**Kick-off: sheet metal handling gantry with a pallet line**

Our service teams run material flow inside customers' sheet metal shops, with equipment that we build ourselves. Fitters still carry blanks from the stack to the pallet by hand. We need a gantry that does this over a pallet line. We will build four a year.

**Work**
- It picks single steel blanks of up to 50 kg, from 500 x 500 to 1500 x 1200 mm.
- The stack stands on the customer's own stand, lengthwise or crosswise. Its top is 550 to 1050 mm above the floor. Blanks must arrive lengthwise.
- It handles one blank every 20 s, over two shifts.
- A pallet carries up to 350 kg, stacked up to 60 mm high. On either side of the loading place, a pallet must be able to wait while another goes past.
- Fork trucks set pallets down at one end and fetch them at the other. Their tines are 100 x 35 mm at 825 mm centres. Drivers place a pallet within 20 mm sideways.

**Site**
- Room: 10.5 m along the line, 5 m across including the stack, 3.5 m high.
- Total mass is at most 4 t. No piece may be longer than 6.5 m, or it won't get in.
- The air carries grinding dust and oil. Supplies are 400 V three-phase and compressed air at 0.6 MPa.
- The customer provides the fence. We provide a two-channel emergency stop to ISO 13850, with a button at every working place.
- Neither a blank nor a raised load may fall if power or air fails.

**Service**
Two fitters with a van look after several sites. Keep the kinds of wear part few, and let them be changed with hand tools.

**Cost**
Aim for 120,000 euros per machine, built and tested. Processes and suppliers are open.

The designer's answer:

## What the loads come to

The blank is light, so reach and dead weight decide more than payload. The lift with its gripper will weigh about 90 kg, so the lift drive holds 140 kg x 9.81 = 1.4 kN. The whole carriage comes to about 460 kg.

I size the line for 400 kg on a pallet, to leave margin over 350. With a pallet of about 120 kg, 520 kg rolls.

## Passing a waiting pallet within 5 m

A bypass lane needs at least another pallet width, 1.4 m. The gantry already takes 4.4 m, so that makes 5.8 m. Instead, a pallet is raised and the next one rolls under it.

This gives five sections in a row: table, lift station, loading place, lift station, table. They measure 1940, 1650, 2140, 1650 and 1940 mm, and join with bolted fish plates, so all go through the door. The longest single piece is the 5850 mm cable duct.

## Two beams rather than one

A one-sided arm would hang 1.4 kN nearly 1 m from its beam. Wheels 200 mm apart would then carry a pair of about 7 kN. A carriage on two beams puts about 0.7 kN of that load on each.

The beams are 203 x 102 x 4.8 mm tube on six posts. Half the carriage, 2.3 kN, bends the longest span of 2620 mm by FL³/48EI = 0.26 mm. With four posts the span is 3870 mm and the sag 0.85 mm.

The stack stands in the left bay, between the posts. The largest blank sweeps a radius of 960 mm about the turn axis. At full travel the nearest post corner is 1028 mm from that axis, so a raised blank can turn over the stack.

## Travel on a welded frame

Profile rails would need milled seats almost 4 m long. Flanged wheels on flat S355 bars accept a welded frame and cost less. The price is 2 mm of side play each way. Each wheel is the line's own roller. The mast reaches 450 mm beyond the left wheels, so four track rollers run 0.2 mm under the racks and stop the carriage tipping.

One 2 kW motor drives both sides through a cross shaft. At 3000 rpm it gives 6.4 Nm; x 10 x 0.9 = 57 Nm, or 1.5 kN at a 37.5 mm pinion radius. Accelerating at 1 m/s² takes 0.5 kN. The 25 mm shaft twists unevenly, because the gearbox is off centre, but the two sides differ by only 0.2 mm. The rack holes are 11 mm for M8 screws, so each rack can be set to the wheel rail after welding.

## Lifting to any stack height

The stack top varies, so the lift needs a servomotor. A 10:1 gearbox would give 1.5 kN against 1.4 kN, which leaves almost nothing for acceleration. At 20:1 there is 3 kN, and still 0.59 m/s. The 9 Nm brake faces 1.4 kN x 0.0375 m / 20 = 2.6 Nm.

The column is a 102 x 76 mm tube, with a 12 mm vacuum tube inside. Its rails are 1060 mm long: 700 mm of stroke, 230 mm between blocks and 84 mm of block make 1014 mm. The rail seats are milled after welding, and a ground shim behind each block takes up the carriage's weld error.

A pneumatic rotary actuator turns the gripper through a 25:60 gear pair. Bringing blank and gripper, about 20 kgm², to 60°/s in half a second takes 42 Nm; 90 Nm is available.

## Holding large and small blanks

Eight 100 mm cups work at 60 kPa. The inner four fit on a blank of 422 x 420 mm. With a 92 mm sealing diameter they hold 4 x 0.4 = 1.6 kN, against 0.49 kN of weight. Flow valves shut the uncovered cups. The vacuum valve keeps its position without power, and a check valve closes off the pump. That alone would hold a blank only while all eight cups are covered, because each shut flow valve still leaks 0.3 m³/h. Four of them let in 4 x 0.3 = 1.2 m³/h, or 0.33 l/s. A 50 kg blank drops once the 60 kPa has fallen to 0.49 kN / 0.0266 m² = 18 kPa. In a hose of about 1.7 litres that takes 1.7 x 42 / 101 = 0.7 litre of air, or about 2 s.

So the manifold has a second valve, which shuts off the outer four cups for blanks under about 1 m long. It too keeps its position without power. It adds about 1 kg to the lift, and shares the vacuum switch's five-core lead.

The gripper's bars and rungs weigh 6 kg in aluminium 6061; steel would weigh 17 kg.

## One shuttle for five places

Driven rollers would need a motor in each of five sections. One shuttle with four sprung dogs needs one, and the rollers idle on sealed needle bearings. A 1 kW motor at 10:1 gives 760 N. Rolling 520 kg at 3% resistance takes 150 N.

The 1500 mm stroke is shorter than the step between places, so the dogs also push on the pallet's inner cross tubes and take more than one stroke. They duck on the way back. A small cylinder holds a dog down under a waiting pallet: its spring asks for about 430 N there, and the cylinder gives 700 N.

The widest gap between rollers is 695 mm. Half a pallet is 870 mm, so an evenly loaded one doesn't tip into it.

## Raising a pallet by its fork pockets

The fork pockets already have strong ceilings, so each station uses them. Two bridges slide in and put four tongues 46 mm into the pockets. Their 30 x 6 mm trapezoidal screws are self-locking and stay closed without power. Loaded at its tips, each bridge puts about 260 Nm on each of its two guide blocks, so these are the long type.

Four air cylinders raise lifter, bridges and pallet, about 800 kg or 7.9 kN. A 63 mm bore gives 7.5 kN in all, which is too little; 80 mm gives 12 kN. Air costs less here than a servo drive, because only two heights are needed. Check valves hold the load if power or air fails. At the line valves they would let the lifter sink when a cylinder hose bursts, so each cylinder has a pilot-operated one in its own port. Thin tubes from the line valve open the four for lowering. The line valve keeps its position without power, so they stay shut under a raised pallet. Whether the four lower evenly has to be tested. The 200 mm stroke leaves 73 mm between the lower deck and the raised pallet.

## Four machines a year

At this number no tooling pays. Frames are sawn tube and laser-cut plate in S235, MIG welded and painted. Most tube walls are 3.2 mm, to save mass. That is too thin for most threads, so tapped pads are welded on. Only guide seats, the slewing ring's seat and the lift motor's lantern are milled after welding.

All rack drives share module 3. At 3 kN the pinion's tooth root sees about 3000 / (30 x 3 x 0.34) = 100 MPa. One C45 pinion serves all five places and one idler serves three. Wheels and line use the same 64 turned rollers. This serves both the cost and the fitters' van.

Motors, gearboxes, guides, cylinders, pump and valves are bought.

## Cables, assembly and service

The cabinet will stand apart and isn't in the model yet; all its leads end at one box on a post. Cable chains serve carriage, lift and shuttle; the lift's chain also carries the vacuum hose.

The line sections are levelled and joined first, then the shuttle slides in from one end. Posts and top frame follow. The carriage is built on a bench and hoisted on, then gets its counter rollers and gripper. A worn idler comes off together with its track roller. A roller comes off with its axle.

## Check against the brief

- **Payload 50 kg, blank sizes, both stack directions:** met by calculation. Picking blanks singly is missed, because nothing parts or detects a double blank. It takes spreading magnets at the stack's long sides, where the gripper clears them, and a double-blank sensor on the gripper that stops the lift. Both have to be chosen for the customer's sheet thicknesses, and then tested on oily blanks.
- **Stack top 550 to 1050 mm:** met; the cups reach 483 to 1183 mm.
- **20 s per blank:** about 15 s by calculation: 6 s for two 1.9 m runs at 1 m/s, 6 s for four lift strokes at 0.5 m/s, and the rest to grip and release. Turning a blank adds up to 2 s; to be tested.
- **Two shifts, dust and oil:** C45 racks and sealed bearings; life to be tested.
- **350 kg, 60 mm high, passing:** met, with 400 kg and 73 mm. Even lifting and lowering are to be tested.
- **Tines:** they fit when level. At the worst place, 42 mm is free between the pallet ramps and the deck screws, which leaves 7 mm for tilt and sag; to be tested with a truck.
- **20 mm sideways:** met; ramps on the tables catch about 27 mm.
- **Room:** met, at 9.5 x 4.4 m and 3.1 m high; the largest blank, turning at full travel, makes it 4.54 m wide. The cabinet still needs a place.
- **Mass 4 t:** estimated at 3.4 to 3.6 t, to which the cabinet must be added; to be weighed.
- **Longest piece 6.5 m:** met, 5.85 m.
- **Supplies:** met, 400 V and 0.6 MPa.
- **Emergency stop:** seven two-channel buttons are placed, but the left end, where the largest stack comes in, is about 2 m from the nearest. An eighth must go on a left post. The circuit is to be tested to ISO 13850.
- **Power or air failure:** not yet shown for blanks. The manifold's valve takes away the 0.33 l/s that would drop a short blank, but 0.7 litre leaking in at the cups' lips would drop it too. A vacuum reservoir must be sized for that leak before release. The check valves in the cylinders' ports hold a raised pallet even if a hose bursts. The holding time is to be tested for short and long blanks and for raised pallets.
- **Few wear parts, hand tools:** few kinds, yes; changing them is to be tried on the first machine.
- **120,000 euros:** not costed; the parts list and the working hours must be priced before release.

Weak spots that stay open:
- Pallets are driven one way only.
- The turn axis has no brake. Its actuator needs check valves or a lock, or a blank can swing when air fails.
- Only the guide rods keep a lifter's four cylinders level. If they tilt in the test, a shaft must link them.
- Wheel play limits placing accuracy along the line; the customer must tell us what he needs.
- The deck screws end 4 mm inside the fork pockets and will mark the tines, so they must be ground flush.
- The loose sheet covers still lack fixings, which must be drawn before release.

The model that follows doesn't yet have the changes that are called for above. It can't be released for building until they are in: without the spreading magnets and the double-blank sensor, a second blank can hang under the first and come down, and without the vacuum reservoir a blank can drop when power fails.

design.py (build123d, millimetres) builds the pieces and their assembly, and ends with product, the parts list, where each made piece names the folder of its shop programs. Part 1 of 5:

FILE: design.py
"""Sheet metal handling gantry over a pallet line with two lift stations."""

import functools
import itertools
import math
from collections import defaultdict

from build123d import *


X, Y, Z = Vector(1, 0, 0), Vector(0, 1, 0), Vector(0, 0, 1)
BOTH = (-1, 1)

# Stock: plate thicknesses, and sections as (width, height, wall)
T3, T5, T6, T10, T13, T16, T19, T25 = 3.04, 4.76, 6.35, 9.53, 12.7, 15.88, 19.05, 25.4
WALL = 3.175  # of most tubes
PAD = 25.4  # a tapped pad, welded on where a wall is too thin for a thread
CORNER = 1.5  # a tube's corner radius, in walls
CLEAR = {5: 5.5, 6: 6.6, 8: 9, 10: 11, 12: 13.5, 14: 16, 16: 17.5, 20: 20.5}
G14 = 13.157  # pipe thread G1/4
PITCH = {5: 0.8, 6: 1, 8: 1.25, 10: 1.5, 12: 1.75, G14: 1.337, 14: 2, 16: 2, 18: 1, 20: 1.5}
VENT = 7  # lets the air out of a tube that is welded shut

# Teeth, shafts and track rollers, shared by all axes
MODULE, FACE, BACKLASH = 3, 30, 0.3
PINION_TEETH, WHEEL_TEETH, RACK_TEETH = 25, 60, 105
PINION_R, WHEEL_R = MODULE * PINION_TEETH / 2, MODULE * WHEEL_TEETH / 2
TOOTH = math.pi * MODULE
RACK_BAR = 31.75
RACK_L, RACK_LINE = RACK_TEETH * TOOTH, RACK_BAR - MODULE
RACK_HOLES, RACK_HOLE_Z = [RACK_L * k / 8 for k in (1, 3, 5, 7)], 12.5
RACK_PAD, RACK_SET_HOLE = (T19, T25), 11
BORE, SHAFT = 25, 24.96
HUB_D, HUB_L = 48, 18
KEY, KEY_DEPTH, KEY_PLAY, KEYWAY_TOP = (8, 7), 4, 0.02, BORE / 2 + 3.3  # DIN 6885 A
KEY_L, KEY_Z, PINION_KEY_L, PINION_KEY_Z, PINION_SCREW_Z = 56, 198, 40, (FACE + HUB_L) / 2, FACE + HUB_L / 2
RING_D, RING_Z, STUD_L, STUD_HEAD = 52, (22.3, 46.3), 19, (21.5, 47.1)  # track roller KR52, from the foot of its spacer
BOSS_D = 50
PRESS = 0.05
ROLLER_D, ROLLER_FLANGE, ROLLER_Z, ROLLER_HUB = 90, 104, (16, 26, 66), (44, 0.5, 51.5)
NEEDLE_D, NEEDLE_Z = 32, (18, 48)  # drawn cup HK2530
AXLE_HEAD, AXLE_Z, AXLE_THREAD, AXLE_RELIEF, AXLE_PINS, AXLE_HOLE = 36, (52, 60), 24, 3.15, 22, 16.5
IDLER_Z = 20
SIDE_PLAY = 2  # of wheels and rollers that run on welded frames
BEARING_BOLTS, BEARING_H, BEARING_FLANGE, SET_SCREW_Z = 99, 35.7, 13, 31.5  # flange unit UCFL205
BUFFER_D, BUFFER_L, TRAVEL_BUFFER = 50, 40, 63
SENSOR_PLUG = 38

# Gearbox and servomotor; the flange is 130 square with a 110 spigot and four M8 on 145
GEARBOX_HALF, GEARBOX_R, WORM_OFFSET, GEARBOX_TOP, GEARBOX_PCD = 67, 72, 63, 97, 95
FLANGE, FLANGE_T, SPIGOT, FLANGE_PCD = 130, 12, 110, 145
SPIGOT_SEAT = (SPIGOT + 0.04, 4)
MOTOR_D, MOTOR_SHAFT, SHORT_MOTOR, LONG_MOTOR = 150, 22, 260, 430
DRIVE_SHAFT_L = 290
COLLAR_D, COLLAR_L, COLLAR_SCREW = 64, 20, (21, 10)  # clamping hubs

# Gantry frame
FRAME_L, FRAME_W, FRAME_TOP, FRAME_X = 4400, 2000, 1600, -540
BEAM = (101.6, 203.2, T5)
BEAM_Y, BEAM_IN, BEAM_Z0 = (FRAME_W - BEAM[0]) / 2, FRAME_W / 2 - BEAM[0], FRAME_TOP - BEAM[1]
POST, POST_X = (101.6, 101.6, WALL), (-2470, -1220, 1400)
HEAD, HEAD_BOLTS = (200, 100), (150, 60)
FLOOR_GAP = 5  # the feet stand on levelling screws
POST_FOOT, POST_CHEEK, POST_SCREWS, POST_ANCHOR = (210, 135), (170, 230), 152, (80, 34)
POST_Z = (FLOOR_GAP + T16, BEAM_Z0 - T13 - T10)
RAIL, RAIL_X = (31.75, T19), (-2470, 1480)
RACK_SPACER = (47.625, 22.225)
EYE_X, EYE_Z = 2105, 1555
TRAY, TRAY_X, TRAY_ARM, TRAY_ARMS = (114.3, 25.4, WALL), (-2480, 1250), 25.4, (-2400, -1550, -700, 100, 1050)
TIE, TIE_Y, TIE_Z = 76.2, BEAM_IN - T13, 438
EARTH_AT = (1290, TIE_Z - 22)
BOX_Y, BOX_Z, BOX_SCREWS = FRAME_W / 2 + T10, 760, 330  # connector box
INLET_X, INLET, INLET_SCREWS = 1050, (90, 70, 60), 110  # air inlet

# Carriage
TRAVEL = (-1800, 950)
CAR_X, CAR_Z, CAR_Y, CAR_CHAMFER = (-320, 440), (1626, 2050), 905, 150
HOOP, SILL, AXLE_BAR = (50.8, 50.8, WALL), (50.8, 76.2, WALL), (31.75, 76.2)
SILL_TOP = CAR_Z[0] + SILL[1]
WHEEL_X, WHEEL_Z = 170, FRAME_TOP + RAIL[1] + ROLLER_D / 2
RAIL_Y = CAR_Y + ROLLER_Z[1] + SIDE_PLAY + RAIL[0] / 2
CROSS_X, CROSS_Z = 290, 1755
TRAVEL_IDLER_Z = CROSS_Z - PINION_R - WHEEL_R
TRAVEL_RACK_Y, TRAVEL_RACK_Z = BEAM_IN - RACK_SPACER[0] - RACK_BAR / 2, TRAVEL_IDLER_Z - WHEEL_R - RACK_LINE
TRAVEL_RACK_X = CROSS_X - 300 * TOOTH
TRAVEL_RACKS = 4
DRIVE_PLATE_Y = TRAVEL_RACK_Y - FACE / 2 - IDLER_Z
COUNTER_Z = TRAVEL_RACK_Z - RING_D / 2 - 0.2
DRIVE_PLATE_TAIL, STRIKER = 45, (54, 60)
HANGER_X = CAR_X[0] + DRIVE_PLATE_TAIL
TRAVEL_STOP_Z, STOP_RIB = (1472, 1535), 100  # buffer and sensor
TORQUE_PLATE_Y = 200
GUARD_X, GUARD_TOP, GUARD_SCREWS, GUARD_Z = (225, 345), 1810, (245, 325), 1680
DECK_Y = -770
PUMP_AT, PUMP_FEET = (105, -600), (200, 180)
PEDESTAL, PEDESTAL_AT, PEDESTAL_H = (101.6, 101.6, WALL), (-170, -712), 115
FILTER_Y, FILTER_Z, ISLAND_X = -CAR_Y - T10 - 30, (1790, 1850), (-60, 80)
MAST_X, MAST_Y, MAST_TOP, MAST_SCREWS = -620, 260, 2160, (1680, 2090)
JUNCTION_X, JUNCTION_Z, MAST_EARTH = -470, 1720, (-560, 1830)
MAST_PORT, MAST_PORT_X, MAST_PORT_Y, MAST_PORT_Z = 44, -540, -200, (1855, 2095)  # cable ways

# Lift column
LIFT = (-620, 80)
COLUMN, COLUMN_X, COLUMN_Z0 = (76.2, 101.6, T6), -120, 1349
RAIL25 = dict(w=23, h=22, d=6, pitch=60, holes=18, end=20, seat=13, top=40, block=(84, 48), bolts=(35, 35))
SHORT_RAIL = dict(RAIL25, holes=4, block=(104.6, 48), bolts=(50, 35))  # with a long block
LIFT_RAIL_Z, BLOCK_Z = 1590, (1735, 1965)
SEAT_W, LIFT_SEAT, BRIDGE_SEAT = 31.75, (8, 11.112), (12, 15.875)  # the heights of a rail's seat and of its shoulder
LIFT_RAIL_Y = COLUMN[1] / 2 + LIFT_SEAT[0]
GUIDE_Y, GUIDE_W = LIFT_RAIL_Y + RAIL25["top"], 70
SHIM, SHIM_STOCK = 1.9, 2.28  # each is ground to suit its block's gap in the welded carriage
MID_Y = GUIDE_Y + SHIM + T16
HOOP_Y = (-CAR_Y + HOOP[0] / 2, -MID_Y - HOOP[0] / 2, MID_Y + HOOP[0] / 2, CAR_Y - HOOP[0] / 2)
STRINGER_L = CAR_Y - MID_Y - 2 * HOOP[0]
STOP_Y = MID_Y - T16 / 2
COLUMN_STOP_Z = CAR_Z[1] - LIFT[0] + BUFFER_L
COLUMN_LUG_Z = CAR_Z[0] - LIFT[1] - BUFFER_L
LIFT_Z, LIFT_IDLER_X = 1900, COLUMN_X - COLUMN[0] / 2 - RACK_LINE - WHEEL_R
LIFT_PINION_X = LIFT_IDLER_X - WHEEL_R - PINION_R
LIFT_PLATE_Y, LIFT_GEARBOX_Y = FACE / 2 + IDLER_Z, MAST_Y - T10 - GEARBOX_HALF
LIFT_RACK_Z = LIFT_Z - 20 * TOOTH
LANTERN, LANTERN_H, LANTERN_FOOT, LANTERN_HEAD, LANTERN_BORE = (63.5, WALL), 295, 9.5, 15, 52
SHELF_Z, SHELF_L, ACTUATOR_H, ACTUATOR_BOLTS = 2020, 182, 105, (100, 70)
HOSE_D, HOSE_Z, ELBOW, ELBOW_H, SWITCH_LEAD_Y = 30, 2185, 44, 50, 29

# Turn axis and gripper
TURN = (0, 90)
SLEW_D, SLEW_H, SLEW_OUTER, SLEW_INNER, SLEW_HOLES = 165, 22, 147, 97, 10  # crossed roller ring RU124
DROP_X = PINION_R + WHEEL_R
TURN_GEAR_Z = COLUMN_Z0 - T16 - SLEW_H - 4 - FACE
TOOL_Z, TOOL_PCD, TOOL_PLATE = TURN_GEAR_Z - 3, 140, (360, 180)
GRIP_BAR, GRIP_L, GRIP_RUNGS, GRIP_ROD_X = (38.1, 38.1, WALL), 1720, (540, 690, 840), 55
GRIP_X, GRIP_Z = (TOOL_PLATE[0] - GRIP_BAR[0]) / 2, TOOL_Z - T13 - GRIP_BAR[1] / 2
CUP_D, CUP_H, CUP_Y, CUP_DROP, CUP_VALVE_L = 100, 28, (-460, -160, 160, 460), 120, 26

# Cable chains
# bend: hinges in half a turn; foot, head: links that never bend; below, beyond: links that bend as the axis moves
TRAVEL_CHAIN = dict(pitch=65, w=100, h=45, plate=6, bend=5, foot=34, below=8, beyond=14, head=3, dip=18)
LIFT_CHAIN = dict(pitch=96, w=200, h=60, plate=12, bend=9, foot=2, below=4, beyond=1, head=4)
SHUTTLE_CHAIN = dict(TRAVEL_CHAIN, foot=1, below=6, beyond=6)
CHAIN_PIN, CHAIN_BAR, CHAIN_CURL, CHAIN_TAB, CHAIN_SCREWS = 20, 14, 39, 42, 70
BEND = 3.3  # of a cable, in diameters
CHAIN_X, CHAIN_Y, TRAY_Z = 1168, 690, 1432
SHUTTLE_CHAIN_AT, SHUTTLE_TRAY_Z, ARM_SCREWS = (-370, 160), 550, (-11, -40)
LEAD_LANE, LOOP_RISE = 72, 42

# Line: tables, stations and middle section
TABLE_L, STATION_L, MIDDLE_L = 1940, 1650, 2140
STATION_Y, TABLE_Y = (MIDDLE_L + STATION_L) / 2, (MIDDLE_L + TABLE_L) / 2 + STATION_L
SIDE, LINE_HALF, LINE_TOP = (76.2, 203.2, WALL), 810, 860
SIDE_X, SIDE_IN, SIDE_Z0 = LINE_HALF - SIDE[0] / 2, LINE_HALF - SIDE[0], LINE_TOP - SIDE[1]
ROLLER_Y, ROLLER_AXIS_Z = [240 * (k - 2.5) for k in range(6)], 775
OPEN_SIDE = (SIDE[1], SIDE[0], T6)  # the tables and the middle section have channels that open outward
NUT_BAR = (T19, 31.75, STATION_L - 20)
FISH_W, FISH_Y, FISH_SCREW, TIE_ROD_SPAN, TIE_ROD_L = 110, (-55, 107), 40, 88, 425
RAMP_Y, RAMP_Z = 480, (780, 815, 827, 872)
BUTTON_SCREWS, BUTTON_Z, TABLE_BUTTON_Z = 90, 640, 765  # stop buttons
LEG, LEG_Z0, TABLE_LEGS = (76.2, 101.6, WALL), FLOOR_GAP + T13, (-915, 830)
GUSSET, LEG_FOOT, STAND_FOOT = (64, 230), (160, 130), (236, 180)
UPPER_CROSS, LOWER_CROSS, CROSS_TOP, LOWER_Z = (101.6, 63.5, WALL), (63.5, 63.5, WALL), 589, 319
END_BEAM, END_BEAM_X, END_BOLT_Z = (152.4, 50.8, T5), (-900, 810), (745, 822)
END_BUFFER_X, END_BUFFER_Z, STALK_X = 500, 830, 700
TERMINAL_X, TERMINAL, TERMINAL_SCREWS = -860, (64, 44, 70), 40
GUIDE, GUIDE_H, GUIDE_LOW, GUIDE_X, GUIDE_SIDE_Y = (203.2, 101.6, WALL), 232, 60, 440, -760
DUCT, DUCT_X, DUCT_Z, DUCT_L, SMALL_PORT = (63.5, 38.1, WALL), -270, CROSS_TOP + T10, 5850, 22
PIN_X, PIN_Y, VALVE_X, PIN_SHELF_TOP, PIN_SHELF_Y = -610, 892, -455, CROSS_TOP + T16, (-60, 125)
STOPPER_H, STOPPER_BODY, STOPPER_ROD, STOPPER_BOLTS, PIN_STROKE = 208, 150, 40, 90, 50

# Stations
STAND, STAND_X, STAND_TOP = (152.4, 152.4, WALL), 1088, 720
STAND_Y, STAND_IN = (STATION_L - STAND[0]) / 2, STATION_L / 2 - STAND[0]
STAND_BEAM, LOW_RAIL, STAND_CROSS, RAIL_PAD = (152.4, 50.8, T6), (101.6, 76.2, T10), (76.2, 63.5, WALL), (50.8, 50.8, WALL)
STAND_CROSS_Y, STAND_LOW_Z, STAND_CROSS_TOP = 774, 220, CROSS_TOP - RAIL_PAD[1]
RAISE, CYLINDER_H, CYLINDER_SIDE, CYLINDER_SCREWS, ROD_HEAD_H = 200, 272, 95, 126, 22  # a pallet with 70 of load passes under a lifted one
LIFTER_X, LIFTER_L, LIFTER_TOP, LIFTER_H, TRAY_BEND = (740, 1165), 1180, 385, 65, 9
LIFTER_TUBE, LIFTER_TUBE_L, LIFTER_TUBE_Y = (101.6, 101.6, WALL), 2060, 440
CYLINDER_Z = LIFTER_TOP - T6 - ROD_HEAD_H - CYLINDER_H
LOW_RAIL_TOP = CYLINDER_Z + LOW_RAIL[1]
CYLINDER_X, CYLINDER_Y, ROD_Y, BUSH_L, BUSH_PCD, KEEPER_SCREW = 985, 335, 535, 120, 51, 45
REACH = (-60, 30)
BRIDGE_X, BRIDGE_L, BRIDGE_TOP, BRIDGE_FOOT = 925, 1130, 975, 120
BRIDGE_LEG, BRIDGE_BAR = (101.6, 304.8, WALL), (101.6, 76.2, WALL)
SLIDE_Z = LIFTER_TOP + BRIDGE_SEAT[0]
BRIDGE_Z0, NOSE_Y = SLIDE_Z + SHORT_RAIL["top"], (BRIDGE_L - BRIDGE_LEG[1]) / 2
TONGUE_Z, TONGUE_W, TONGUE_TIP, NOSE_TIP, NOSE_KNEE = 886, 150, -205, -155, -85
SLIDE_X, SLIDE_Y = 800, 185
SCREW_Z, SCREW_LEAD, WORM_X, WORM_L, WORM_BOLTS, NUT_BOLTS, NUT_FLATS = 411, 6, 755, 106, (70, 30), (47, 27), 46
BRIDGE_STOP_Y, BRIDGE_SENSOR_Z = -95, BRIDGE_Z0 + 1

# Shuttle and dogs
STROKE = 750
CHANNEL, SHUTTLE, SHUTTLE_Y = (63.5, 38.1, T5), (152.4, 76.2, T5), (-2700, 3000)
SHUTTLE_Z0, SHUTTLE_ROLLERS = CROSS_TOP + 7, (-2450, -700, 1400, 2700)
SHUTTLE_TOP, SHUTTLE_AXLE_Z = SHUTTLE_Z0 + SHUTTLE[1], CROSS_TOP + CHANNEL[2] + RING_D / 2
CHANNEL_X = SHUTTLE[0] / 2 + T19 + STUD_HEAD[1] + SIDE_PLAY + CHANNEL[2]
SHUTTLE_RACK_X, SHUTTLE_DRIVE_Y, SHUTTLE_PINION_Z = 45, 20, SHUTTLE_TOP + RACK_LINE + PINION_R
DRIVE_BEAM, DRIVE_LAP = (101.6, 50.8, T5), 44
SLIDER_Y, SLIDER_Z, SLIDER_L, SLIDER_T, SLIDER_PLAY, SLIDER_SCREWS = (-2300, 2550), 614, 100, 20, 0.8, [(18, y) for y in (-25, 25)]
NIP_X, NIP_HALF, NIP_SEAT, NIP_SKIRT, NIP_SCREWS = (10, CHANNEL_X + T16 + 2), 71, 65, -30, (-40, 40)
DOG_TIPS, DOG_X, DOG_W, DOG_TOP = (-2400, -1080, 1300, 2990), 340, 380, 845
DOG_PIVOT, DOG_Z, DOG_DUCK, DOG_BOLTS = 205, 728, 20, [(x, y) for x in (-35, 35) for y in (-35, 145)]
DOG_SWING = 14  # how far the tip swings back as it rises past the pallet
DOG_FLOOR, DOG_BASE_Y, DOG_SPRING_Y = SHUTTLE_TOP + T16 + T13 - DOG_Z, (-75, 170), 106
DOG_PLAY, DOG_BORE, DOG_VALVE_AT = 1.65, 16.2, (85 - DOG_X, 105)
PUSH_Y, PUSH_STROKE, PUSH_ROD, PUSH_BODY, PUSH_BOLTS = -38, 15, (16, 36), (54, 45), 38  # the cylinder that holds a dog down
SPRING_D, SPRING_WIRE, SPRING_COILS, SPRING_FREE, SPRING_PIN = 48, 3.5, 13, 220, (38.1, 25)

# Pallet and the covers that wait to be fitted
PALLET_L, PALLET_W, PALLET_Z0 = 1740, 2 * (SIDE_IN - ROLLER_Z[1] - SIDE_PLAY), ROLLER_AXIS_Z + ROLLER_D / 2
PALLET_TUBE, FORK_TUBE = (50.8, 101.6, WALL), (177.8, 101.6, WALL)
BOARD_T, BOARD_L, BOARD_X, BOARD_SCREWS = 18, 1700, (-690, -380, 680), (-620, -450, -310, 610)
DECK_Z = PALLET_Z0 + PALLET_TUBE[1] + BOARD_T
COVER_T, STRIP, STRIP_L = 1.9, (25.4, 12.7, 1.59), 530

# Finishes
CREAM, ORANGE, YELLOW, DARK = "#e4dcbc paint", "#e8481c paint", "#e5b80b paint", "#3a3c42 paint"
PALE, GALVANISED, BLUE, LIGHT_BLUE, GREY_BLUE = "#c4c2ae paint", "#8e9db0 paint", "#143a86 paint", "#1565c8 paint", "#8494ae paint"
BLACKENED, ZINC = "blackened steel", "zinc steel"
BLACK_LEAD, GREY_LEAD, EARTH_LEAD, AIR_TUBE, VACUUM_HOSE = "black rubber", "#44464a plastic", "#7c9c24 plastic", "#20242c plastic", "#b4b8c0 plastic"
S235, C45, ALU = "mild steel S235", "steel C45", "aluminium 6061-T6"

pieces, makers = {}, {}


def register(name, facts):
    def wrap(function):
        pieces[name], makers[name] = facts, functools.cache(function)
        return makers[name]
    return wrap


def made(name, finish, material=S235, **more):
    return register(name, {"folder": name.lower().replace(" ", "_"), "material": material, "finish": finish, **more})


def bought(name, what, finish, grams, **more):
    return register(name, {"bought": what, "finish": finish, "grams": grams, **more})


def tapped(d, points, way, depth, male=False):
    """The threads of a bought part."""
    return [{"male": male, "d": d, "pitch": PITCH[d], "from": list(Vector(p)), "to": list(Vector(p) + way * depth)} for p in points]


# Features, used inside BuildPart

def span(length, middle=0):
    return middle - length / 2, middle + length / 2


def grid(a, b):
    """The four corners of a centred rectangle."""
    return [(i * a / 2, j * b / 2) for i in BOTH for j in BOTH]


def circle(pcd, count=4, start=45):
    return [(pcd / 2 * math.cos(math.radians(start + 360 * k / count)), pcd / 2 * math.sin(math.radians(start + 360 * k / count))) for k in range(count)]


def block(x, y, z, mode=Mode.ADD):
    with Locations((sum(x) / 2, sum(y) / 2, sum(z) / 2)):
        Box(abs(x[1] - x[0]), abs(y[1] - y[0]), abs(z[1] - z[0]), mode=mode)


def rods(d, points, way, length, mode=Mode.ADD):
    with Locations(*[Plane(p, z_dir=way) for p in points]):
        Cylinder(d / 2, length, align=(Align.CENTER, Align.CENTER, Align.MIN), mode=mode)


def holes(d, points, way, depth):
    rods(d, points, way, depth, Mode.SUBTRACT)


def blind_taps(d, points, way, depth):
    """Threads with the drill's run-out under them."""
    holes(d, points, way, depth)
    holes(round(d - PITCH[d], 1), points, way, depth + 2 * PITCH[d])


def countersinks(d, points, way):
    """Seats for ISO 10642 heads."""
    with Locations(*[Plane(p, z_dir=way) for p in points]):
        Cone(1.12 * d, d / 2, 0.62 * d, align=(Align.CENTER, Align.CENTER, Align.MIN), mode=Mode.SUBTRACT)


ACROSS = {"X": (Plane.YZ, X), "Y": (Plane.XZ, Y), "Z": (Plane.XY, Z)}


def outline(points, axis="Z", at=0, radius=0):
    """A polygon across that axis: its points are (y, z), (x, z) or (x, y). radius rounds the corners."""
    plane, way = ACROSS[axis]
    with BuildSketch(Plane(way * at, plane.x_dir, plane.z_dir)) as sketch:
        turning = sum(a[0] * b[1] - a[1] * b[0] for a, b in zip(points, points[1:] + points[:1]))
        Polygon(*(points if turning > 0 else points[::-1]), align=None)
        if radius:
            fillet(sketch.vertices(), radius)
    return sketch.sketch


def rectangle(a, b):
    return [(a[0], b[0]), (a[1], b[0]), (a[1], b[1]), (a[0], b[1])]


def plate(points, thickness, axis="Z", at=0, radius=0, mode=Mode.ADD):
    extrude(outline(points, axis, at, radius), amount=thickness, dir=ACROSS[axis][1], mode=mode)


def tube(section, axis, ends):
    w, h, wall = section
    plate(rectangle(span(w), span(h)), ends[1] - ends[0], axis, ends[0], CORNER * wall)
    plate(rectangle(span(w - 2 * wall), span(h - 2 * wall)), ends[1] - ends[0], axis, ends[0], (CORNER - 1) * wall, Mode.SUBTRACT)


def mitred(section, length, angles, outward):
    """A tube along x, so long on its centre line, whose ends lean outward."""
    tube(section, "X", span(length + 2 * max(section)))
    for side, angle in zip(BOTH, map(math.radians, angles)):
        split(bisect_by=Plane(X * side * length / 2, z_dir=X * side * math.cos(angle) - outward * math.sin(angle)), keep=Keep.BOTTOM)


def channel(section, ends):
    """A channel along x, lying on its back."""
    w, h, wall = section
    block(ends, span(w), (0, h))
    block(ends, span(w - 2 * wall), (wall, h), Mode.SUBTRACT)


def folded(path, thickness, axis, ends, radius=None):
    """Sheet folded along a middle line; the inner radius is one thickness unless it is given."""
    radius = radius or thickness
    points = [Vector(p) for p in path]
    ways = [(b - a).normalized() for a, b in zip(points, points[1:])]
    lefts = [Z.cross(w) for w in ways]
    shifts = [lefts[0], *[(a + b) / (1 + a.dot(b)) for a, b in zip(lefts, lefts[1:])], lefts[-1]]
    faces = {side: [p + s * (side * thickness / 2) for p, s in zip(points, shifts)] for side in BOTH}
    plane, way = ACROSS[axis]
    with BuildSketch(Plane(way * ends[0], plane.x_dir, plane.z_dir)) as sketch:
        Polygon(*faces[-1], *faces[1][::-1], align=None)
        for k, side in itertools.product(range(1, len(points) - 1), BOTH):
            inside = side * ways[k - 1].cross(ways[k]).Z > 0
            fillet(sketch.vertices().sort_by_distance(faces[side][k])[0], radius if inside else radius + thickness)
    extrude(sketch.sketch, amount=ends[1] - ends[0], dir=way)


def turned(profile, mode=Mode.ADD):
    """A profile of (radius, z) revolved about z."""
    revolve(outline(profile, "Y"), Axis.Z, mode=mode)


def teeth(count, z):
    """Cuts involute teeth into a blank about z; the first points along x."""
    r, pressure = MODULE * count / 2, math.radians(20)
    base, root, tip = r * math.cos(pressure), r - 1.25 * MODULE, r + MODULE + 0.5
    involute = lambda radius: math.tan(a := math.acos(min(base / radius, 1))) - a
    half = lambda radius: (TOOTH - BACKLASH) / (4 * r) + involute(r) - involute(radius)
    low = max(base, root)
    edges = []
    for k in range(count):
        at = lambda radius, angle: (radius * math.cos(2 * math.pi * k / count + angle), radius * math.sin(2 * math.pi * k / count + angle), z[0])
        for side in BOTH:
            edges.append(Edge.make_three_point_arc(*[at(radius, side * half(radius)) for radius in (low, r, tip)]))
            if low > root:
                edges.append(Edge.make_line(at(root, side * half(low)), at(low, side * half(low))))
        edges += [Edge.make_line(at(tip, -half(tip)), at(tip, half(tip))), Edge.make_line(at(root, half(low)), at(root, 2 * math.pi / count - half(low)))]
    gaps = Face(Wire.make_circle(tip + 1, Plane.XY.offset(z[0])), [Wire(edges)])
    extrude(gaps, amount=z[1] - z[0], dir=Z, mode=Mode.SUBTRACT)


def hex_socket(across, z, depth):
    plate(circle(across / math.cos(math.pi / 6), 6, 0), depth, at=z - depth, mode=Mode.SUBTRACT)


def clamp_collar(at):
    """The slit collar of a clamping hub, along that plane's z, with its screw along y."""
    x, seat = COLLAR_SCREW
    with Locations(at):
        rods(COLLAR_D, [(0, 0, 0)], Z, COLLAR_L)
        block((0, COLLAR_D), span(2), (0, COLLAR_L), Mode.SUBTRACT)
        holes(14, [(x, seat, COLLAR_L / 2)], Y, COLLAR_D)
        holes(CLEAR[8], [(x, 0, COLLAR_L / 2)], Y, seat)
        holes(8, [(x, 0, COLLAR_L / 2)], -Y, COLLAR_D)


def collar_thread(at):
    return tapped(8, [at.from_local_coords((COLLAR_SCREW[0], -1, COLLAR_L / 2))], -at.y_dir, 18)


# ---------------------------------------------------------------- standard fasteners

CAP_HEADS = {5: (8.5, 4), 6: (10, 5), 8: (13, 6), 10: (16, 8), 12: (18, 10)}
HEX_HEADS = {8: (13, 5.3), 10: (16, 6.4), 12: (18, 7.5), 14: (21, 8.8), 16: (24, 10)}
FASTENERS = {"Cap screw": "ISO4762", "Bolt": "ISO4017", "Flat screw": "ISO10642", "Set screw": "ISO4026"}


def hexagon(across, z):
    plate(circle(across / math.cos(math.pi / 6), 6, 0), z[1] - z[0], at=z[0])


@functools.cache
def make_screw(kind, d, length):
    with BuildPart() as part:
        shank = [(0, -length), (d / 2 - 0.6, -length), (d / 2, 0.6 - length)]
        if kind == "Flat screw":
            turned(shank + [(d / 2, -0.62 * d), (1.12 * d, 0), (0, 0)])
            hex_socket(0.62 * d, 0, 0.35 * d)
        elif kind == "Set screw":
            turned(shank + [(d / 2, 0), (0, 0)])
            hex_socket(d / 2, 0, d / 3)
        elif kind == "Cap screw":
            head, key = CAP_HEADS[d]
            turned(shank + [(d / 2, 0), (head / 2, 0), (head / 2, 0.9 * d), (head / 2 - 0.1 * d, d), (0, d)])
            hex_socket(key, d, 0.55 * d)
        else:
            turned(shank + [(d / 2, 0), (0, 0)])
            hexagon(HEX_HEADS[d][0], (0, HEX_HEADS[d][1]))
    return part.part


def nut(d, height):
    with BuildPart() as part:
        hexagon(HEX_HEADS[d][0], (0, height))
        holes(d, [(0, 0, 0)], Z, height)
    return part.part


make_thin_nut_m10 = register("Thin nut M10", {"bought": "ISO4035 M10"})(lambda: nut(10, 5))
make_thin_nut_m16 = register("Thin nut M16", {"bought": "ISO4035 M16"})(lambda: nut(16, 8))
make_nut_m8 = register("Nut M8", {"bought": "ISO4032 M8"})(lambda: nut(8, 6.8))
make_nut_m16 = register("Nut M16", {"bought": "ISO4032 M16"})(lambda: nut(16, 14.8))


@register("Lock nut M16", {"bought": "ISO7040 M16"})
def make_lock_nut_m16():
    with BuildPart() as part:
        hexagon(HEX_HEADS[16][0], (0, 14.8))
        turned([(0, 14.8), (11.3, 14.8), (9.6, 19.6), (0, 19.6)])
        holes(16, [(0, 0, 0)], Z, 19.6)
    return part.part


@register("Tie rod", {"bought": f"ROD M8x{TIE_ROD_L}"})
def make_tie_rod():
    with BuildPart() as part:
        rods(8, [(0, 0, 0)], -Z, TIE_ROD_L)
    return part.part


@bought("Flange screw", "hexagon flange screw DIN 6921 M8 x 45, 10.9, serrated", ZINC, 24, material="bolt steel 23MnB4", threads=tapped(8, [(0, 0, -23)], -Z, 22, True))
def make_flange_screw():
    with BuildPart() as part:
        turned([(0, -45), (3.4, -45), (4, -44.4), (4, 0), (9, 0), (9, 1.2), (6.4, 2.6), (0, 2.6)])
        hexagon(HEX_HEADS[8][0], (1, 8.1))
    return part.part


KEY_TOP = SHAFT / 2 - KEY_DEPTH + KEY[1]


def key_shape(z, length, play, height, mode=Mode.ADD):
    """From the floor of a shaft's keyway, which faces +x."""
    with BuildSketch(Plane((SHAFT / 2 - KEY_DEPTH, 0, z), x_dir=Z, z_dir=X)) as sketch:
        SlotOverall(length + play, KEY[0] + play)
    extrude(sketch.sketch, amount=height, mode=mode)


def key(length):
    with BuildPart() as part:
        key_shape(0, length, 0, KEY[1])
    return part.part


make_key = bought("Key", f"parallel key DIN 6885 A 8 x 7 x {KEY_L}", "steel", 24, material=C45)(lambda: key(KEY_L))
make_pinion_key = bought("Pinion key", f"parallel key DIN 6885 A 8 x 7 x {PINION_KEY_L}", "steel", 17, material=C45)(lambda: key(PINION_KEY_L))


@bought("Shoulder screw", "shoulder screw ISO 7379 16 x 16, M12", BLACKENED, 70, material=C45, threads=tapped(12, [(0, 0, 0)], -Z, 14, True))
def make_shoulder_screw():
    with BuildPart() as part:
        turned([(0, -14), (5.4, -14), (6, -13.4), (6, 0), (7.97, 0), (7.97, 16), (12, 16), (12, 26), (11, 27), (0, 27)])
        hex_socket(8, 27, 6)
    return part.part


# ---------------------------------------------------------------- rollers, gears and shafts

TRACK_ROLLER = "stud track roller bearing KR52 X PP, 52 x 24, M20 x 1.5, sealed, with a hexagon socket in each end"


@bought("Track stud", TRACK_ROLLER, ZINC, 250, threads=tapped(20, [(0, 0, 2)], -Z, STUD_L + 2, True))
def make_track_stud():
    with BuildPart() as part:
        (a, b), (seat, top) = RING_Z, STUD_HEAD
        turned([(0, -STUD_L), (9, -STUD_L), (10, 1 - STUD_L), (10, 2), (9.99, 2), (9.99, seat), (18, seat), (18, a + 3), (14, a + 3), (14, b - 3), (18, b - 3), (18, top), (0, top)])
        hex_socket(10, top, 9)
        hex_socket(10, 9 - STUD_L, 9)  # the travel idlers are drawn tight by this one, from inside the carriage
    return part.part


SPACER_OUTSIDE = [(17.5, 0), (18, 0.5), (18, STUD_HEAD[0] - 0.5), (17.5, STUD_HEAD[0])]
SPACER_INSIDE = [(10.75, 0), (CLEAR[20] / 2, 0.5), (CLEAR[20] / 2, STUD_HEAD[0] - 0.5), (10.75, STUD_HEAD[0])]


@made("Stud spacer", ZINC, C45)
def make_stud_spacer():
    with BuildPart() as part:
        turned(SPACER_OUTSIDE + SPACER_INSIDE[::-1])
    return part.part


BOSS_OUTSIDE = [(BOSS_D / 2 - 0.5, 0), (BOSS_D / 2, 0.5), (BOSS_D / 2, STUD_HEAD[0] - 0.5), (BOSS_D / 2 - 0.5, STUD_HEAD[0])]
BOSS_INSIDE = [(11, 0), (10, 3), (10, STUD_HEAD[0] - 0.5), (10.5, STUD_HEAD[0])]


@made("Stud boss", ORANGE)
def make_stud_boss():  # holds the lift idler's stud up to its collar
    with BuildPart() as part:
        turned(BOSS_OUTSIDE + BOSS_INSIDE[::-1])
    return part.part


@bought("Track ring", TRACK_ROLLER, BLACKENED, 210)
def make_track_ring():
    with BuildPart() as part:
        a, b = RING_Z
        turned([(18.2, a), (RING_D / 2, a), (RING_D / 2, b), (18.2, b), (18.2, b - 3.05), (14.03, b - 3.05), (14.03, a + 3.05), (18.2, a + 3.05)])
    return part.part


HUB_R, NEEDLE_R = ROLLER_HUB[0] / 2, (NEEDLE_D - PRESS) / 2
ROLLER_OUTSIDE = [(HUB_R - 1, ROLLER_HUB[1]), (HUB_R, ROLLER_HUB[1] + 1), (HUB_R, ROLLER_Z[0]), (ROLLER_FLANGE / 2 - 1, ROLLER_Z[0]), (ROLLER_FLANGE / 2, ROLLER_Z[0] + 1),
                  (ROLLER_FLANGE / 2, ROLLER_Z[1] - 2), (ROLLER_FLANGE / 2 - 2, ROLLER_Z[1]), (ROLLER_D / 2, ROLLER_Z[1]), (ROLLER_D / 2, ROLLER_Z[2] - 2), (ROLLER_D / 2 - 2, ROLLER_Z[2])]
ROLLER_INSIDE = [(14, ROLLER_HUB[1]), (13.5, ROLLER_HUB[1] + 0.5), (13.5, NEEDLE_Z[0]), (NEEDLE_R, NEEDLE_Z[0]), (NEEDLE_R, ROLLER_HUB[2] - 1), (NEEDLE_R + 1, ROLLER_HUB[2]),
                 (27, ROLLER_HUB[2]), (27, ROLLER_Z[2] - 4), (31, ROLLER_Z[2])]


@made("Roller", ZINC, C45)
def make_roller():
    with BuildPart() as part:
        turned(ROLLER_OUTSIDE + ROLLER_INSIDE[::-1])
    return part.part


@bought("Needle bearing", "drawn cup needle bearing HK2530 2RS, 25 x 32 x 30, sealed", "steel", 47, material="bearing steel 100Cr6")
def make_needle_bearing():
    with BuildPart() as part:
        turned(rectangle((BORE / 2, NEEDLE_D / 2), NEEDLE_Z))
    return part.part


AXLE_OUTSIDE = [(6.5, -AXLE_THREAD), (8, 1.5 - AXLE_THREAD), (8, 0), (SHAFT / 2 - 0.5, 0), (SHAFT / 2, 0.5), (SHAFT / 2, AXLE_Z[0]), (AXLE_HEAD / 2, AXLE_Z[0]), (AXLE_HEAD / 2, AXLE_Z[1])]
AXLE_GROOVES = [(13.4, 0), (24, AXLE_Z[0])]  # run-outs for the thread and the grinding wheel


@made("Roller axle", BLACKENED, "case-hardening steel 16MnCr5", threads=tapped(16, [(0, 0, -AXLE_RELIEF)], -Z, AXLE_THREAD - AXLE_RELIEF, True))
def make_roller_axle():
    with BuildPart() as part:
        turned([(0, -AXLE_THREAD), *AXLE_OUTSIDE, (0, AXLE_Z[1])])
        for d, z in AXLE_GROOVES:
            turned(rectangle((d / 2, AXLE_HEAD), (z - AXLE_RELIEF, z)), Mode.SUBTRACT)
        holes(5.5, [(x, 0, AXLE_Z[1]) for x in span(AXLE_PINS)], -Z, 5)  # for a pin spanner
    return part.part


PINION_OUTSIDE = [(PINION_R + MODULE, 0), (PINION_R + MODULE, FACE), (HUB_D / 2 + 1, FACE), (HUB_D / 2, FACE + 1), (HUB_D / 2, FACE + HUB_L - 1), (HUB_D / 2 - 1, FACE + HUB_L)]
PINION_INSIDE = [(BORE / 2 + 0.5, 0), (BORE / 2, 0.5), (BORE / 2, FACE + HUB_L - 0.5), (BORE / 2 + 0.5, FACE + HUB_L)]


@made("Pinion", BLACKENED, C45)
def make_pinion():
    with BuildPart() as part:
        turned(PINION_OUTSIDE + PINION_INSIDE[::-1])
        block((0, KEYWAY_TOP), span(KEY[0] + KEY_PLAY), (0, FACE + HUB_L), Mode.SUBTRACT)
        holes(6, [(HUB_D / 2, 0, PINION_SCREW_Z)], -X, HUB_D / 2)
        teeth(PINION_TEETH, (0, FACE))
    return part.part


SEAT_R = (RING_D - PRESS) / 2
IDLER_OUTSIDE = [(WHEEL_R + MODULE, IDLER_Z), (WHEEL_R + MODULE, IDLER_Z + FACE)]
IDLER_INSIDE = [(SEAT_R + 1, IDLER_Z), (SEAT_R, IDLER_Z + 1), (SEAT_R, RING_Z[1]), (22, RING_Z[1]), (22, IDLER_Z + FACE)]


@made("Idler", BLACKENED, C45)
def make_idler():
    with BuildPart() as part:
        turned(IDLER_OUTSIDE + IDLER_INSIDE[::-1])
        teeth(WHEEL_TEETH, (IDLER_Z, IDLER_Z + FACE))
    return part.part


TURN_GEAR_OUTSIDE = [(80, -3), (80, 0), (WHEEL_R + MODULE, 0), (WHEEL_R + MODULE, FACE), (56, FACE), (56, FACE + 4), (39.97, FACE + 4), (39.97, FACE + 7.5), (39.47, FACE + 8)]
TURN_GEAR_INSIDE = [(31, -3), (30, -2), (30, FACE + 7), (31, FACE + 8)]


@made("Turn gear", BLACKENED, C45)
def make_turn_gear():
    with BuildPart() as part:
        turned(TURN_GEAR_OUTSIDE + TURN_GEAR_INSIDE[::-1])  # the spigot fits the ring's 80 bore
        holes(CLEAR[5], [(x, y, -3) for x, y in circle(SLEW_INNER, SLEW_HOLES, 0)], Z, FACE + 7)
        holes(12, [(x, y, -3) for x, y in circle(TOOL_PCD)], Z, FACE + 3)
        teeth(WHEEL_TEETH, (0, FACE))
    return part.part


def rack_holes(lengths):
    return [k * RACK_L + x for k in range(lengths) for x in RACK_HOLES]


def rack(lengths, settable=False):
    """A settable rack has wide holes: it is set to a gauge that slides on the wheel rail, and then drawn tight."""
    with BuildPart() as part:
        flank, root, end = math.tan(math.radians(20)), RACK_LINE - 1.25 * MODULE, lengths * RACK_L
        foot, crest = (TOOTH - BACKLASH) / 4 + 1.25 * MODULE * flank, (TOOTH - BACKLASH) / 4 - MODULE * flank
        edge = [((k + 0.5) * TOOTH + x, z) for k in range(lengths * RACK_TEETH) for x, z in ((-foot, root), (-crest, RACK_BAR), (crest, RACK_BAR), (foot, root))]
        plate([(0, 0), (0, root), *edge, (end, root), (end, 0)], RACK_BAR, "Y", -RACK_BAR / 2)
        seats = [(x, -RACK_BAR / 2, RACK_HOLE_Z) for x in rack_holes(lengths)]
        holes(RACK_SET_HOLE if settable else CLEAR[8], seats, Y, RACK_BAR)
        if not settable:
            countersinks(8, seats, Y)
    return part.part


RACK_LENGTHS = {"Short rack": 1, "Shuttle rack": 2, "Travel rack": 3, "End rack": 1}


@made("Short rack", "steel", C45)
def make_short_rack():
    return rack(RACK_LENGTHS["Short rack"])


@made("Shuttle rack", "steel", C45)
def make_shuttle_rack():
    return rack(RACK_LENGTHS["Shuttle rack"])


@made("Travel rack", "steel", C45)
def make_travel_rack():
    return rack(RACK_LENGTHS["Travel rack"], settable=True)


@made("End rack", "steel", C45)
def make_end_rack():
    return rack(RACK_LENGTHS["End rack"], settable=True)


@made("Rack pad", DARK)
def make_rack_pad():
    with BuildPart() as part:
        block((0, RACK_L), (RACK_BAR / 2, RACK_BAR / 2 + RACK_PAD[0]), (0, RACK_PAD[1]))
        holes(8, [(x, RACK_BAR / 2, RACK_HOLE_Z) for x in RACK_HOLES], Y, RACK_PAD[0])
    return part.part


def shaft(length, keys):
    """keys: the middle and the length of each."""
    with BuildPart() as part:
        rods(SHAFT, [(0, 0, 0)], Z, length)
        for z, key_length in keys:
            key_shape(z, key_length, KEY_PLAY, KEY_DEPTH, Mode.SUBTRACT)
    return part.part


CROSS_SHAFT_L, TRAVEL_GEARBOX_Y = 2 * TRAVEL_RACK_Y + FACE, TORQUE_PLATE_Y + T10 + GEARBOX_HALF
CROSS_KEY_Z = CROSS_SHAFT_L / 2 + TRAVEL_GEARBOX_Y
DROP_KEYS = [(PINION_KEY_Z, PINION_KEY_L)]
DRIVE_KEYS = [*DROP_KEYS, (KEY_Z, KEY_L)]
CROSS_KEYS = [*DROP_KEYS, (CROSS_KEY_Z, KEY_L), (CROSS_SHAFT_L - PINION_KEY_Z, PINION_KEY_L)]


@made("Cross shaft", "steel", C45)
def make_cross_shaft():
    return shaft(CROSS_SHAFT_L, CROSS_KEYS)


@made("Drive shaft", "steel", C45)
def make_drive_shaft():
    return shaft(DRIVE_SHAFT_L, DRIVE_KEYS)


@made("Drop shaft", "steel", C45)
def make_drop_shaft():
    return shaft(SHELF_Z + ACTUATOR_H + 2 + COLLAR_L - TURN_GEAR_Z, DROP_KEYS)


FLANGE_BEARING = "flange bearing unit UCFL205"


@bought("Bearing housing", FLANGE_BEARING, DARK, 420, material="cast iron")
def make_bearing_housing():
    with BuildPart() as part:
        plate([(-65, -11), (0, -34), (65, -11), (65, 11), (0, 34), (-65, 11)], BEARING_FLANGE, radius=8)
        rods(64, [(0, 0, 0)], Z, 27)
        turned([(0, 0), (17.2, 0), (17.2, 9.95), (21.03, 9.95), (21.03, 22.05), (17.2, 22.05), (17.2, 27), (0, 27)], Mode.SUBTRACT)
        holes(CLEAR[14], [(s * BEARING_BOLTS / 2, 0, 0) for s in BOTH], Z, BEARING_FLANGE)
    return part.part


SET_SCREW_WAYS = (X, -Y)


@bought("Bearing insert", FLANGE_BEARING, "steel", 200, threads=[t for way in SET_SCREW_WAYS for t in tapped(6, [way * 17 + Z * SET_SCREW_Z], -way, 4.5)])
def make_bearing_insert():
    with BuildPart() as part:
        turned([(BORE / 2, 1.7), (17, 1.7), (17, 10), (21, 10), (21, 22), (17, 22), (17, BEARING_H), (BORE / 2, BEARING_H)])
        for way in SET_SCREW_WAYS:
            holes(6, [Z * SET_SCREW_Z], way, 17)
    return part.part


def buffer(d, length, stud):
    with BuildPart() as part:
        turned([(0, -stud), (5, -stud), (5, 0), (d / 2, 0), (d / 2, length - 5), (d / 2 - 5, length), (0, length)])
    return part.part


@bought("Buffer", "polyurethane buffer 50 x 40 with M10 stud", "black rubber", 110, threads=tapped(10, [(0, 0, 0)], -Z, 12, True))
def make_buffer():
    return buffer(BUFFER_D, BUFFER_L, 12)


@bought("Travel buffer", "cellular polyurethane buffer 63 x 63 with M10 stud, 45 stroke, 200 J", "black rubber", 160, threads=tapped(10, [(0, 0, 0)], -Z, 16, True))
def make_travel_buffer():  # two share the carriage's 230 J at full speed
    return buffer(TRAVEL_BUFFER, TRAVEL_BUFFER, 16)


def sensor(nose):
    with BuildPart() as part:
        rods(18, [(0, 0, -nose)], Z, nose + 22)
        hexagon(24, (0, 4))
        rods(12, [(0, 0, 0)], Z, SENSOR_PLUG)
    return part.part


@bought("Limit sensor", "photoelectric proximity sensor M18 x 1, 24 V, set to 150 mm, with M12 plug", "nickel", 60, threads=tapped(18, [(0, 0, 0)], -Z, 22, True))
def make_limit_sensor():  # it stays behind the buffer's stroke, and brings its axis down to 0.2 m/s before the end
    return sensor(22)


@bought("Bridge sensor", "inductive proximity switch M18 x 1, flush, 5 mm, 24 V, with M12 plug", "nickel", 50, threads=tapped(18, [(0, 0, 0)], -Z, 12, True))
def make_bridge_sensor():  # sunk in a stop, it switches the bridge off before the foot meets it
    return sensor(12)


def tapped_pad(d, size, thickness, spots=((0, 0),)):
    with BuildPart() as part:
        plate(rectangle(span(size[0]), span(size[1])), thickness, radius=3)
        holes(d, [(x, y, 0) for x, y in spots], Z, thickness)
    return part.part


@made("Frame pad", CREAM)
def make_frame_pad():
    return tapped_pad(6, (PAD, PAD), T10)


@made("Carriage pad", ORANGE)
def make_carriage_pad():
    return tapped_pad(6, (PAD, PAD), T10)


def cable_bush(hole, length):
    with BuildPart() as part:
        r = (hole + PRESS) / 2
        turned([(r - 1.5, -length), (r - 0.6, -length), (r, 1 - length), (r, 0), (r + 1.5, 0), (r + 1.5, 1.5), (r - 1.5, 1.5)])
    return part.part


make_cable_bush = bought("Cable bush", "snap-in cable bush for a 44 hole", "black plastic", 6, material="PA6")(lambda: cable_bush(MAST_PORT, 9))
make_small_bush = bought("Small bush", "snap-in cable bush for a 22 hole", "black plastic", 2, material="PA6")(lambda: cable_bush(SMALL_PORT, 6))


# ---------------------------------------------------------------- gearboxes and motors (output along y, motor along z)

GEARBOX_BOLTS = circle(GEARBOX_PCD)
MOTOR_BOLTS = circle(FLANGE_PCD)
GEARBOX_THREADS = [*tapped(8, [(x, -GEARBOX_HALF, z) for x, z in GEARBOX_BOLTS], Y, 16), *tapped(8, [(x, GEARBOX_HALF, z) for x, z in GEARBOX_BOLTS], -Y, 16),
                   *tapped(8, [(x - WORM_OFFSET, y, GEARBOX_TOP) for x, y in MOTOR_BOLTS], -Z, FLANGE_T)]


@functools.cache
def gearbox_case():
    with BuildPart() as part:
        plate(rectangle((-103, GEARBOX_R), span(2 * GEARBOX_R)), 104, "Y", -52, 22)
        rods(115, [(0, -GEARBOX_HALF, 0)], Y, 2 * GEARBOX_HALF)
        rods(88, [(-WORM_OFFSET, 0, 50)], Z, GEARBOX_TOP - 50)
        plate(rectangle(span(FLANGE, -WORM_OFFSET), span(FLANGE)), FLANGE_T, at=GEARBOX_TOP - FLANGE_T, radius=6)
        holes(45.1, [(0, -GEARBOX_HALF, 0)], Y, 2 * GEARBOX_HALF)
        holes(88, [(0, -15.05, 0)], Y, 30.1)
        holes(38.1, [(-WORM_OFFSET, 0, GEARBOX_TOP)], -Z, GEARBOX_TOP + 60)
        holes(46.1, [(-WORM_OFFSET, 0, 49.95)], Z, 12.1)
        holes(SPIGOT_SEAT[0], [(-WORM_OFFSET, 0, GEARBOX_TOP)], -Z, SPIGOT_SEAT[1])
        for side in BOTH:
            holes(8, [(x, side * GEARBOX_HALF, z) for x, z in GEARBOX_BOLTS], Y * -side, 16)
        holes(8, [(x - WORM_OFFSET, y, GEARBOX_TOP) for x, y in MOTOR_BOLTS], -Z, FLANGE_T)
    return part.part


OUTPUT_COLLAR = Plane.XZ.offset(GEARBOX_HALF + 2)


def gearbox_output():
    with BuildPart() as part:
        rods(45, [OUTPUT_COLLAR.origin], Y, 2 * GEARBOX_HALF)
        rods(86, [(0, -15, 0)], Y, 30)
        clamp_collar(OUTPUT_COLLAR)
        holes(BORE, [(0, GEARBOX_HALF, 0)], -Y, 3 * GEARBOX_HALF)
        block((-KEYWAY_TOP, 0), span(4 * GEARBOX_HALF), span(KEY[0] + 0.04), Mode.SUBTRACT)
    return part.part


def keyed_bore(z, depth):
    holes(MOTOR_SHAFT + 0.02, [(0, 0, z)], -Z, depth)
    block((0, MOTOR_SHAFT / 2 + 2.8), span(6.02), (z - depth, z), Mode.SUBTRACT)


def keyed_stub(z, length):
    rods(MOTOR_SHAFT, [(0, 0, z)], -Z, length)
    block((0, MOTOR_SHAFT / 2 + 2.5), span(6), (z - length + 2, z - 10))


def gearbox_input():
    with BuildPart() as part:
        turned([(0, -59), (19, -59), (19, 50), (23, 50), (23, 62), (19, 62), (19, GEARBOX_TOP - 6), (0, GEARBOX_TOP - 6)])
        keyed_bore(GEARBOX_TOP - 6, 45)
    return part.part


FAST_GEARBOX, SLOW_GEARBOX = (f"hypoid gearbox size 63, {ratio}:1, hollow shaft 25 with keyway and clamping hub" for ratio in (10, 20))
make_gearbox_case = bought("Gearbox case", FAST_GEARBOX, GREY_BLUE, 5200, threads=GEARBOX_THREADS)(gearbox_case)
make_gearbox_output = bought("Gearbox output", FAST_GEARBOX, "steel", 2300, threads=collar_thread(OUTPUT_COLLAR))(gearbox_output)
make_gearbox_input = bought("Gearbox input", FAST_GEARBOX, "steel", 1000)(gearbox_input)
make_lift_gearbox_case = bought("Lift gearbox case", SLOW_GEARBOX, BLUE, 5200, threads=GEARBOX_THREADS)(gearbox_case)
make_lift_gearbox_output = bought("Lift gearbox output", SLOW_GEARBOX, "steel", 2300, threads=collar_thread(OUTPUT_COLLAR))(gearbox_output)
make_lift_gearbox_input = bought("Lift gearbox input", SLOW_GEARBOX, "steel", 1000)(gearbox_input)

MOTOR_NECK, ROTOR_D, COWL = 62, 70, 0.68

@functools.cache
def motor_stator(length, fan=False):
    """Flange, neck, ribbed frame, the cowl over brake and encoder, and a terminal box with two sockets."""
    cowl, r = COWL * length, MOTOR_D / 2
    with BuildPart() as part:
        turned([(0, -3.5), (SPIGOT / 2, -3.5), (SPIGOT / 2, MOTOR_NECK), (r - 9, MOTOR_NECK + 10), (r - 9, cowl), (r, cowl), (r, length - 14), (r - 14, length), (0, length)])
        plate(rectangle(span(FLANGE), span(FLANGE)), FLANGE_T, radius=6)
        with Locations((0, 0, (MOTOR_NECK + 10 + cowl) / 2)), PolarLocations(r - 6, 20):
            Box(11, 5, cowl - MOTOR_NECK - 10)
        plate(rectangle(span(86), (cowl - 92, cowl - 2)), 62, "X", r - 12, 8)
        rods(22, [(r + 28, y, cowl - 92) for y in (-20, 20)], -Z, 18)
        holes(MOTOR_SHAFT + 0.1, [(0, 0, -3.5)], Z, length - 20)
        holes(ROTOR_D + 1, [(0, 0, MOTOR_NECK - 0.05)], Z, cowl - MOTOR_NECK + 0.1)
        holes(CLEAR[8], [(x, y, 0) for x, y in MOTOR_BOLTS], Z, FLANGE_T)
        if fan:
            holes(MOTOR_D - 4, [(0, 0, length - 55)], Z, 38)
            holes(18, [(x, y, length) for x, y in circle(70, 8)], -Z, 20)
            holes(5, [(x, y, cowl) for x, y in circle(MOTOR_D - 10, 20, 9)], Z, length - cowl - 50)
    return part.part


def motor_rotor(length):
    with BuildPart() as part:
        keyed_stub(0, 48)
        rods(MOTOR_SHAFT, [(0, 0, 0)], Z, length - 30)
        rods(ROTOR_D, [(0, 0, MOTOR_NECK)], Z, COWL * length - MOTOR_NECK)
    return part.part


SERVO = "servomotor {} kW, 400 V, 3000 rpm, with 24 V brake and absolute encoder"
LIFT_SERVO = "fan-cooled servomotor 2 kW, 400 V, 3000 rpm, with 24 V brake 9 Nm and absolute encoder"
make_travel_motor = bought("Travel motor", SERVO.format(2), BLUE, 8500)(lambda: motor_stator(SHORT_MOTOR))
make_travel_rotor = bought("Travel rotor", SERVO.format(2), "steel", 3000)(lambda: motor_rotor(SHORT_MOTOR))
make_lift_motor = bought("Lift motor", LIFT_SERVO, BLUE, 15000)(lambda: motor_stator(LONG_MOTOR, fan=True))
make_lift_rotor = bought("Lift rotor", LIFT_SERVO, "steel", 5500)(lambda: motor_rotor(LONG_MOTOR))
make_shuttle_motor = bought("Shuttle motor", SERVO.format(1), DARK, 6500)(lambda: motor_stator(SHORT_MOTOR))
make_shuttle_rotor = bought("Shuttle rotor", SERVO.format(1), "steel", 2500)(lambda: motor_rotor(SHORT_MOTOR))


COUPLING_SCREW = Vector(22, 0, LANTERN_H - 28)


@bought("Spacer coupling", "flexible double disc spacer coupling 22 / 22, keyed, 295 long, 25 Nm, takes 1 mm of offset", "aluminium", 900, threads=tapped(6, [COUPLING_SCREW], -X, 8))
def make_spacer_coupling():  # it hangs on the motor's shaft, and its stub stays 2 off the bottom of the gearbox's bore
    with BuildPart() as part:
        keyed_stub(0, 49)
        turned([(0, 0), (22, 0), (22, 40), (15, 40), (15, LANTERN_H - 60), (22, LANTERN_H - 60), (22, LANTERN_H - 6), (0, LANTERN_H - 6)])
        for z in (40, LANTERN_H - 60):  # a pack of discs between two flanges
            turned([(0, z - 8), (24, z - 8), (24, z - 2), (21, z - 2), (21, z + 2), (24, z + 2), (24, z + 8), (0, z + 8)])
        keyed_bore(LANTERN_H - 6, 42)
        holes(6, [COUPLING_SCREW], -X, 12)
    return part.part


# ---------------------------------------------------------------- profile rails (along x, standing on z = 0)

def rail_length(size):
    return 2 * size["end"] + size["pitch"] * (size["holes"] - 1)


def rail_holes(size):
    return [size["end"] + size["pitch"] * k for k in range(size["holes"])]


def rail_section(size, play=0):
    w, h = size["w"] / 2 + play, size["h"]
    half = [(w, 0), (w, 0.35 * h + play), (w - 3, 0.5 * h + play), (w - 3, 0.6 * h - play), (w, 0.75 * h - play), (w, h + play)]
    return half + [(-y, z) for y, z in half[::-1]]


def profile_rail(size):
    with BuildPart() as part:
        plate(rail_section(size), rail_length(size), "X")
        holes(CLEAR[size["d"]], [(x, 0, 0) for x in rail_holes(size)], Z, size["h"])
        holes(CAP_HEADS[size["d"]][0] + 1, [(x, 0, size["seat"]) for x in rail_holes(size)], Z, size["h"])
    return part.part


def rail_block(size):
    length, width = size["block"]
    with BuildPart() as part:
        block(span(length - 24), span(width), (6, size["top"]))
        block(span(length), span(width - 2), (6.5, size["top"] - 1))  # end caps with wipers
        plate(rail_section(size, 0.03), length, "X", -length / 2, mode=Mode.SUBTRACT)
        holes(size["d"], [(x, y, size["top"]) for x, y in grid(*size["bolts"])], -Z, size["d"] + 2)
    return part.part


def rail_seat(size, heights):
    """A welded bar, in which the rail's seat and shoulder are milled and tapped after welding."""
    with BuildPart() as part:
        block((0, rail_length(size)), span(SEAT_W), (0, heights[1]))
        block((0, rail_length(size)), (-SEAT_W, size["w"] / 2), heights, Mode.SUBTRACT)
        holes(size["d"], [(x, 0, 0) for x in rail_holes(size)], Z, heights[0])
    return part.part


@made("Rail pad", DARK)
def make_rail_pad():
    return rail_seat(RAIL25, LIFT_SEAT)


@made("Rail seat", ORANGE)
def make_rail_seat():
    return rail_seat(SHORT_RAIL, BRIDGE_SEAT)


def block_threads(size):
    return tapped(size["d"], [(x, y, size["top"]) for x, y in grid(*size["bolts"])], -Z, size["d"] + 2)


GUIDE25, SHORT_GUIDE = "linear guide HG25, rail 1060 with two blocks", "linear guide HG25, rail 220 with one long block"
make_lift_rail = bought("Lift rail", GUIDE25, "steel", 3400)(lambda: profile_rail(RAIL25))
make_lift_block = bought("Lift block", GUIDE25, "steel", 510, threads=block_threads(RAIL25))(lambda: rail_block(RAIL25))
make_bridge_rail = bought("Bridge rail", SHORT_GUIDE, "steel", 710)(lambda: profile_rail(SHORT_RAIL))
make_bridge_block = bought("Bridge block", SHORT_GUIDE, "steel", 690, threads=block_threads(SHORT_RAIL))(lambda: rail_block(SHORT_RAIL))


# ---------------------------------------------------------------- gantry frame

def frame_beam(length):
    with BuildPart() as part:
        mitred(BEAM, length - BEAM[0], (45, 45), Y)
        holes(VENT, [(0, 0, -BEAM[1] / 2)], Z, BEAM[2])
    return part.part


@made("Long beam", CREAM)
def make_long_beam():
    return frame_beam(FRAME_L)


@made("End beam", CREAM)
def make_end_beam():
    return frame_beam(FRAME_W)


def head_plate(thickness, d):
    with BuildPart() as part:
        plate(rectangle(span(HEAD[0]), span(HEAD[1])), thickness, radius=5)
        holes(d, [(x, y, 0) for x, y in grid(*HEAD_BOLTS)], Z, thickness)
    return part.part


@made("Beam pad", CREAM)
def make_beam_pad():
    return head_plate(T13, 10)


@made("Post head", CREAM)
def make_post_head():
    return head_plate(T10, CLEAR[10])


POST_HOLES = (TIE_Z - 20, TIE_Z + 20)


@made("Post", CREAM)
def make_post():
    with BuildPart() as part:
        tube(POST, "Z", (0, POST_Z[1] - POST_Z[0]))
    return part.part


@made("Tie pad", CREAM)
def make_tie_pad():
    return tapped_pad(8, (50, TIE), T13, [(0, z - TIE_Z) for z in POST_HOLES])


@made("Post foot", CREAM)
def make_post_foot():
    with BuildPart() as part:
        plate(rectangle(span(POST_FOOT[0]), span(POST_FOOT[1])), T16, radius=8)
        holes(16, [(x, 0, 0) for x in span(POST_SCREWS)], Z, T16)
        holes(CLEAR[12], [(s * POST_ANCHOR[0], s * POST_ANCHOR[1], 0) for s in BOTH], Z, T16)  # for floor anchors
        holes(VENT, [(0, 0, 0)], Z, T16)
    return part.part


@made("Post cheek", CREAM)
def make_post_cheek():
    with BuildPart() as part:
        w, h = POST_CHEEK
        plate([(-w / 2, 0), (w / 2, 0), (POST[0] / 2, h), (-POST[0] / 2, h)], T6, "Y")
    return part.part
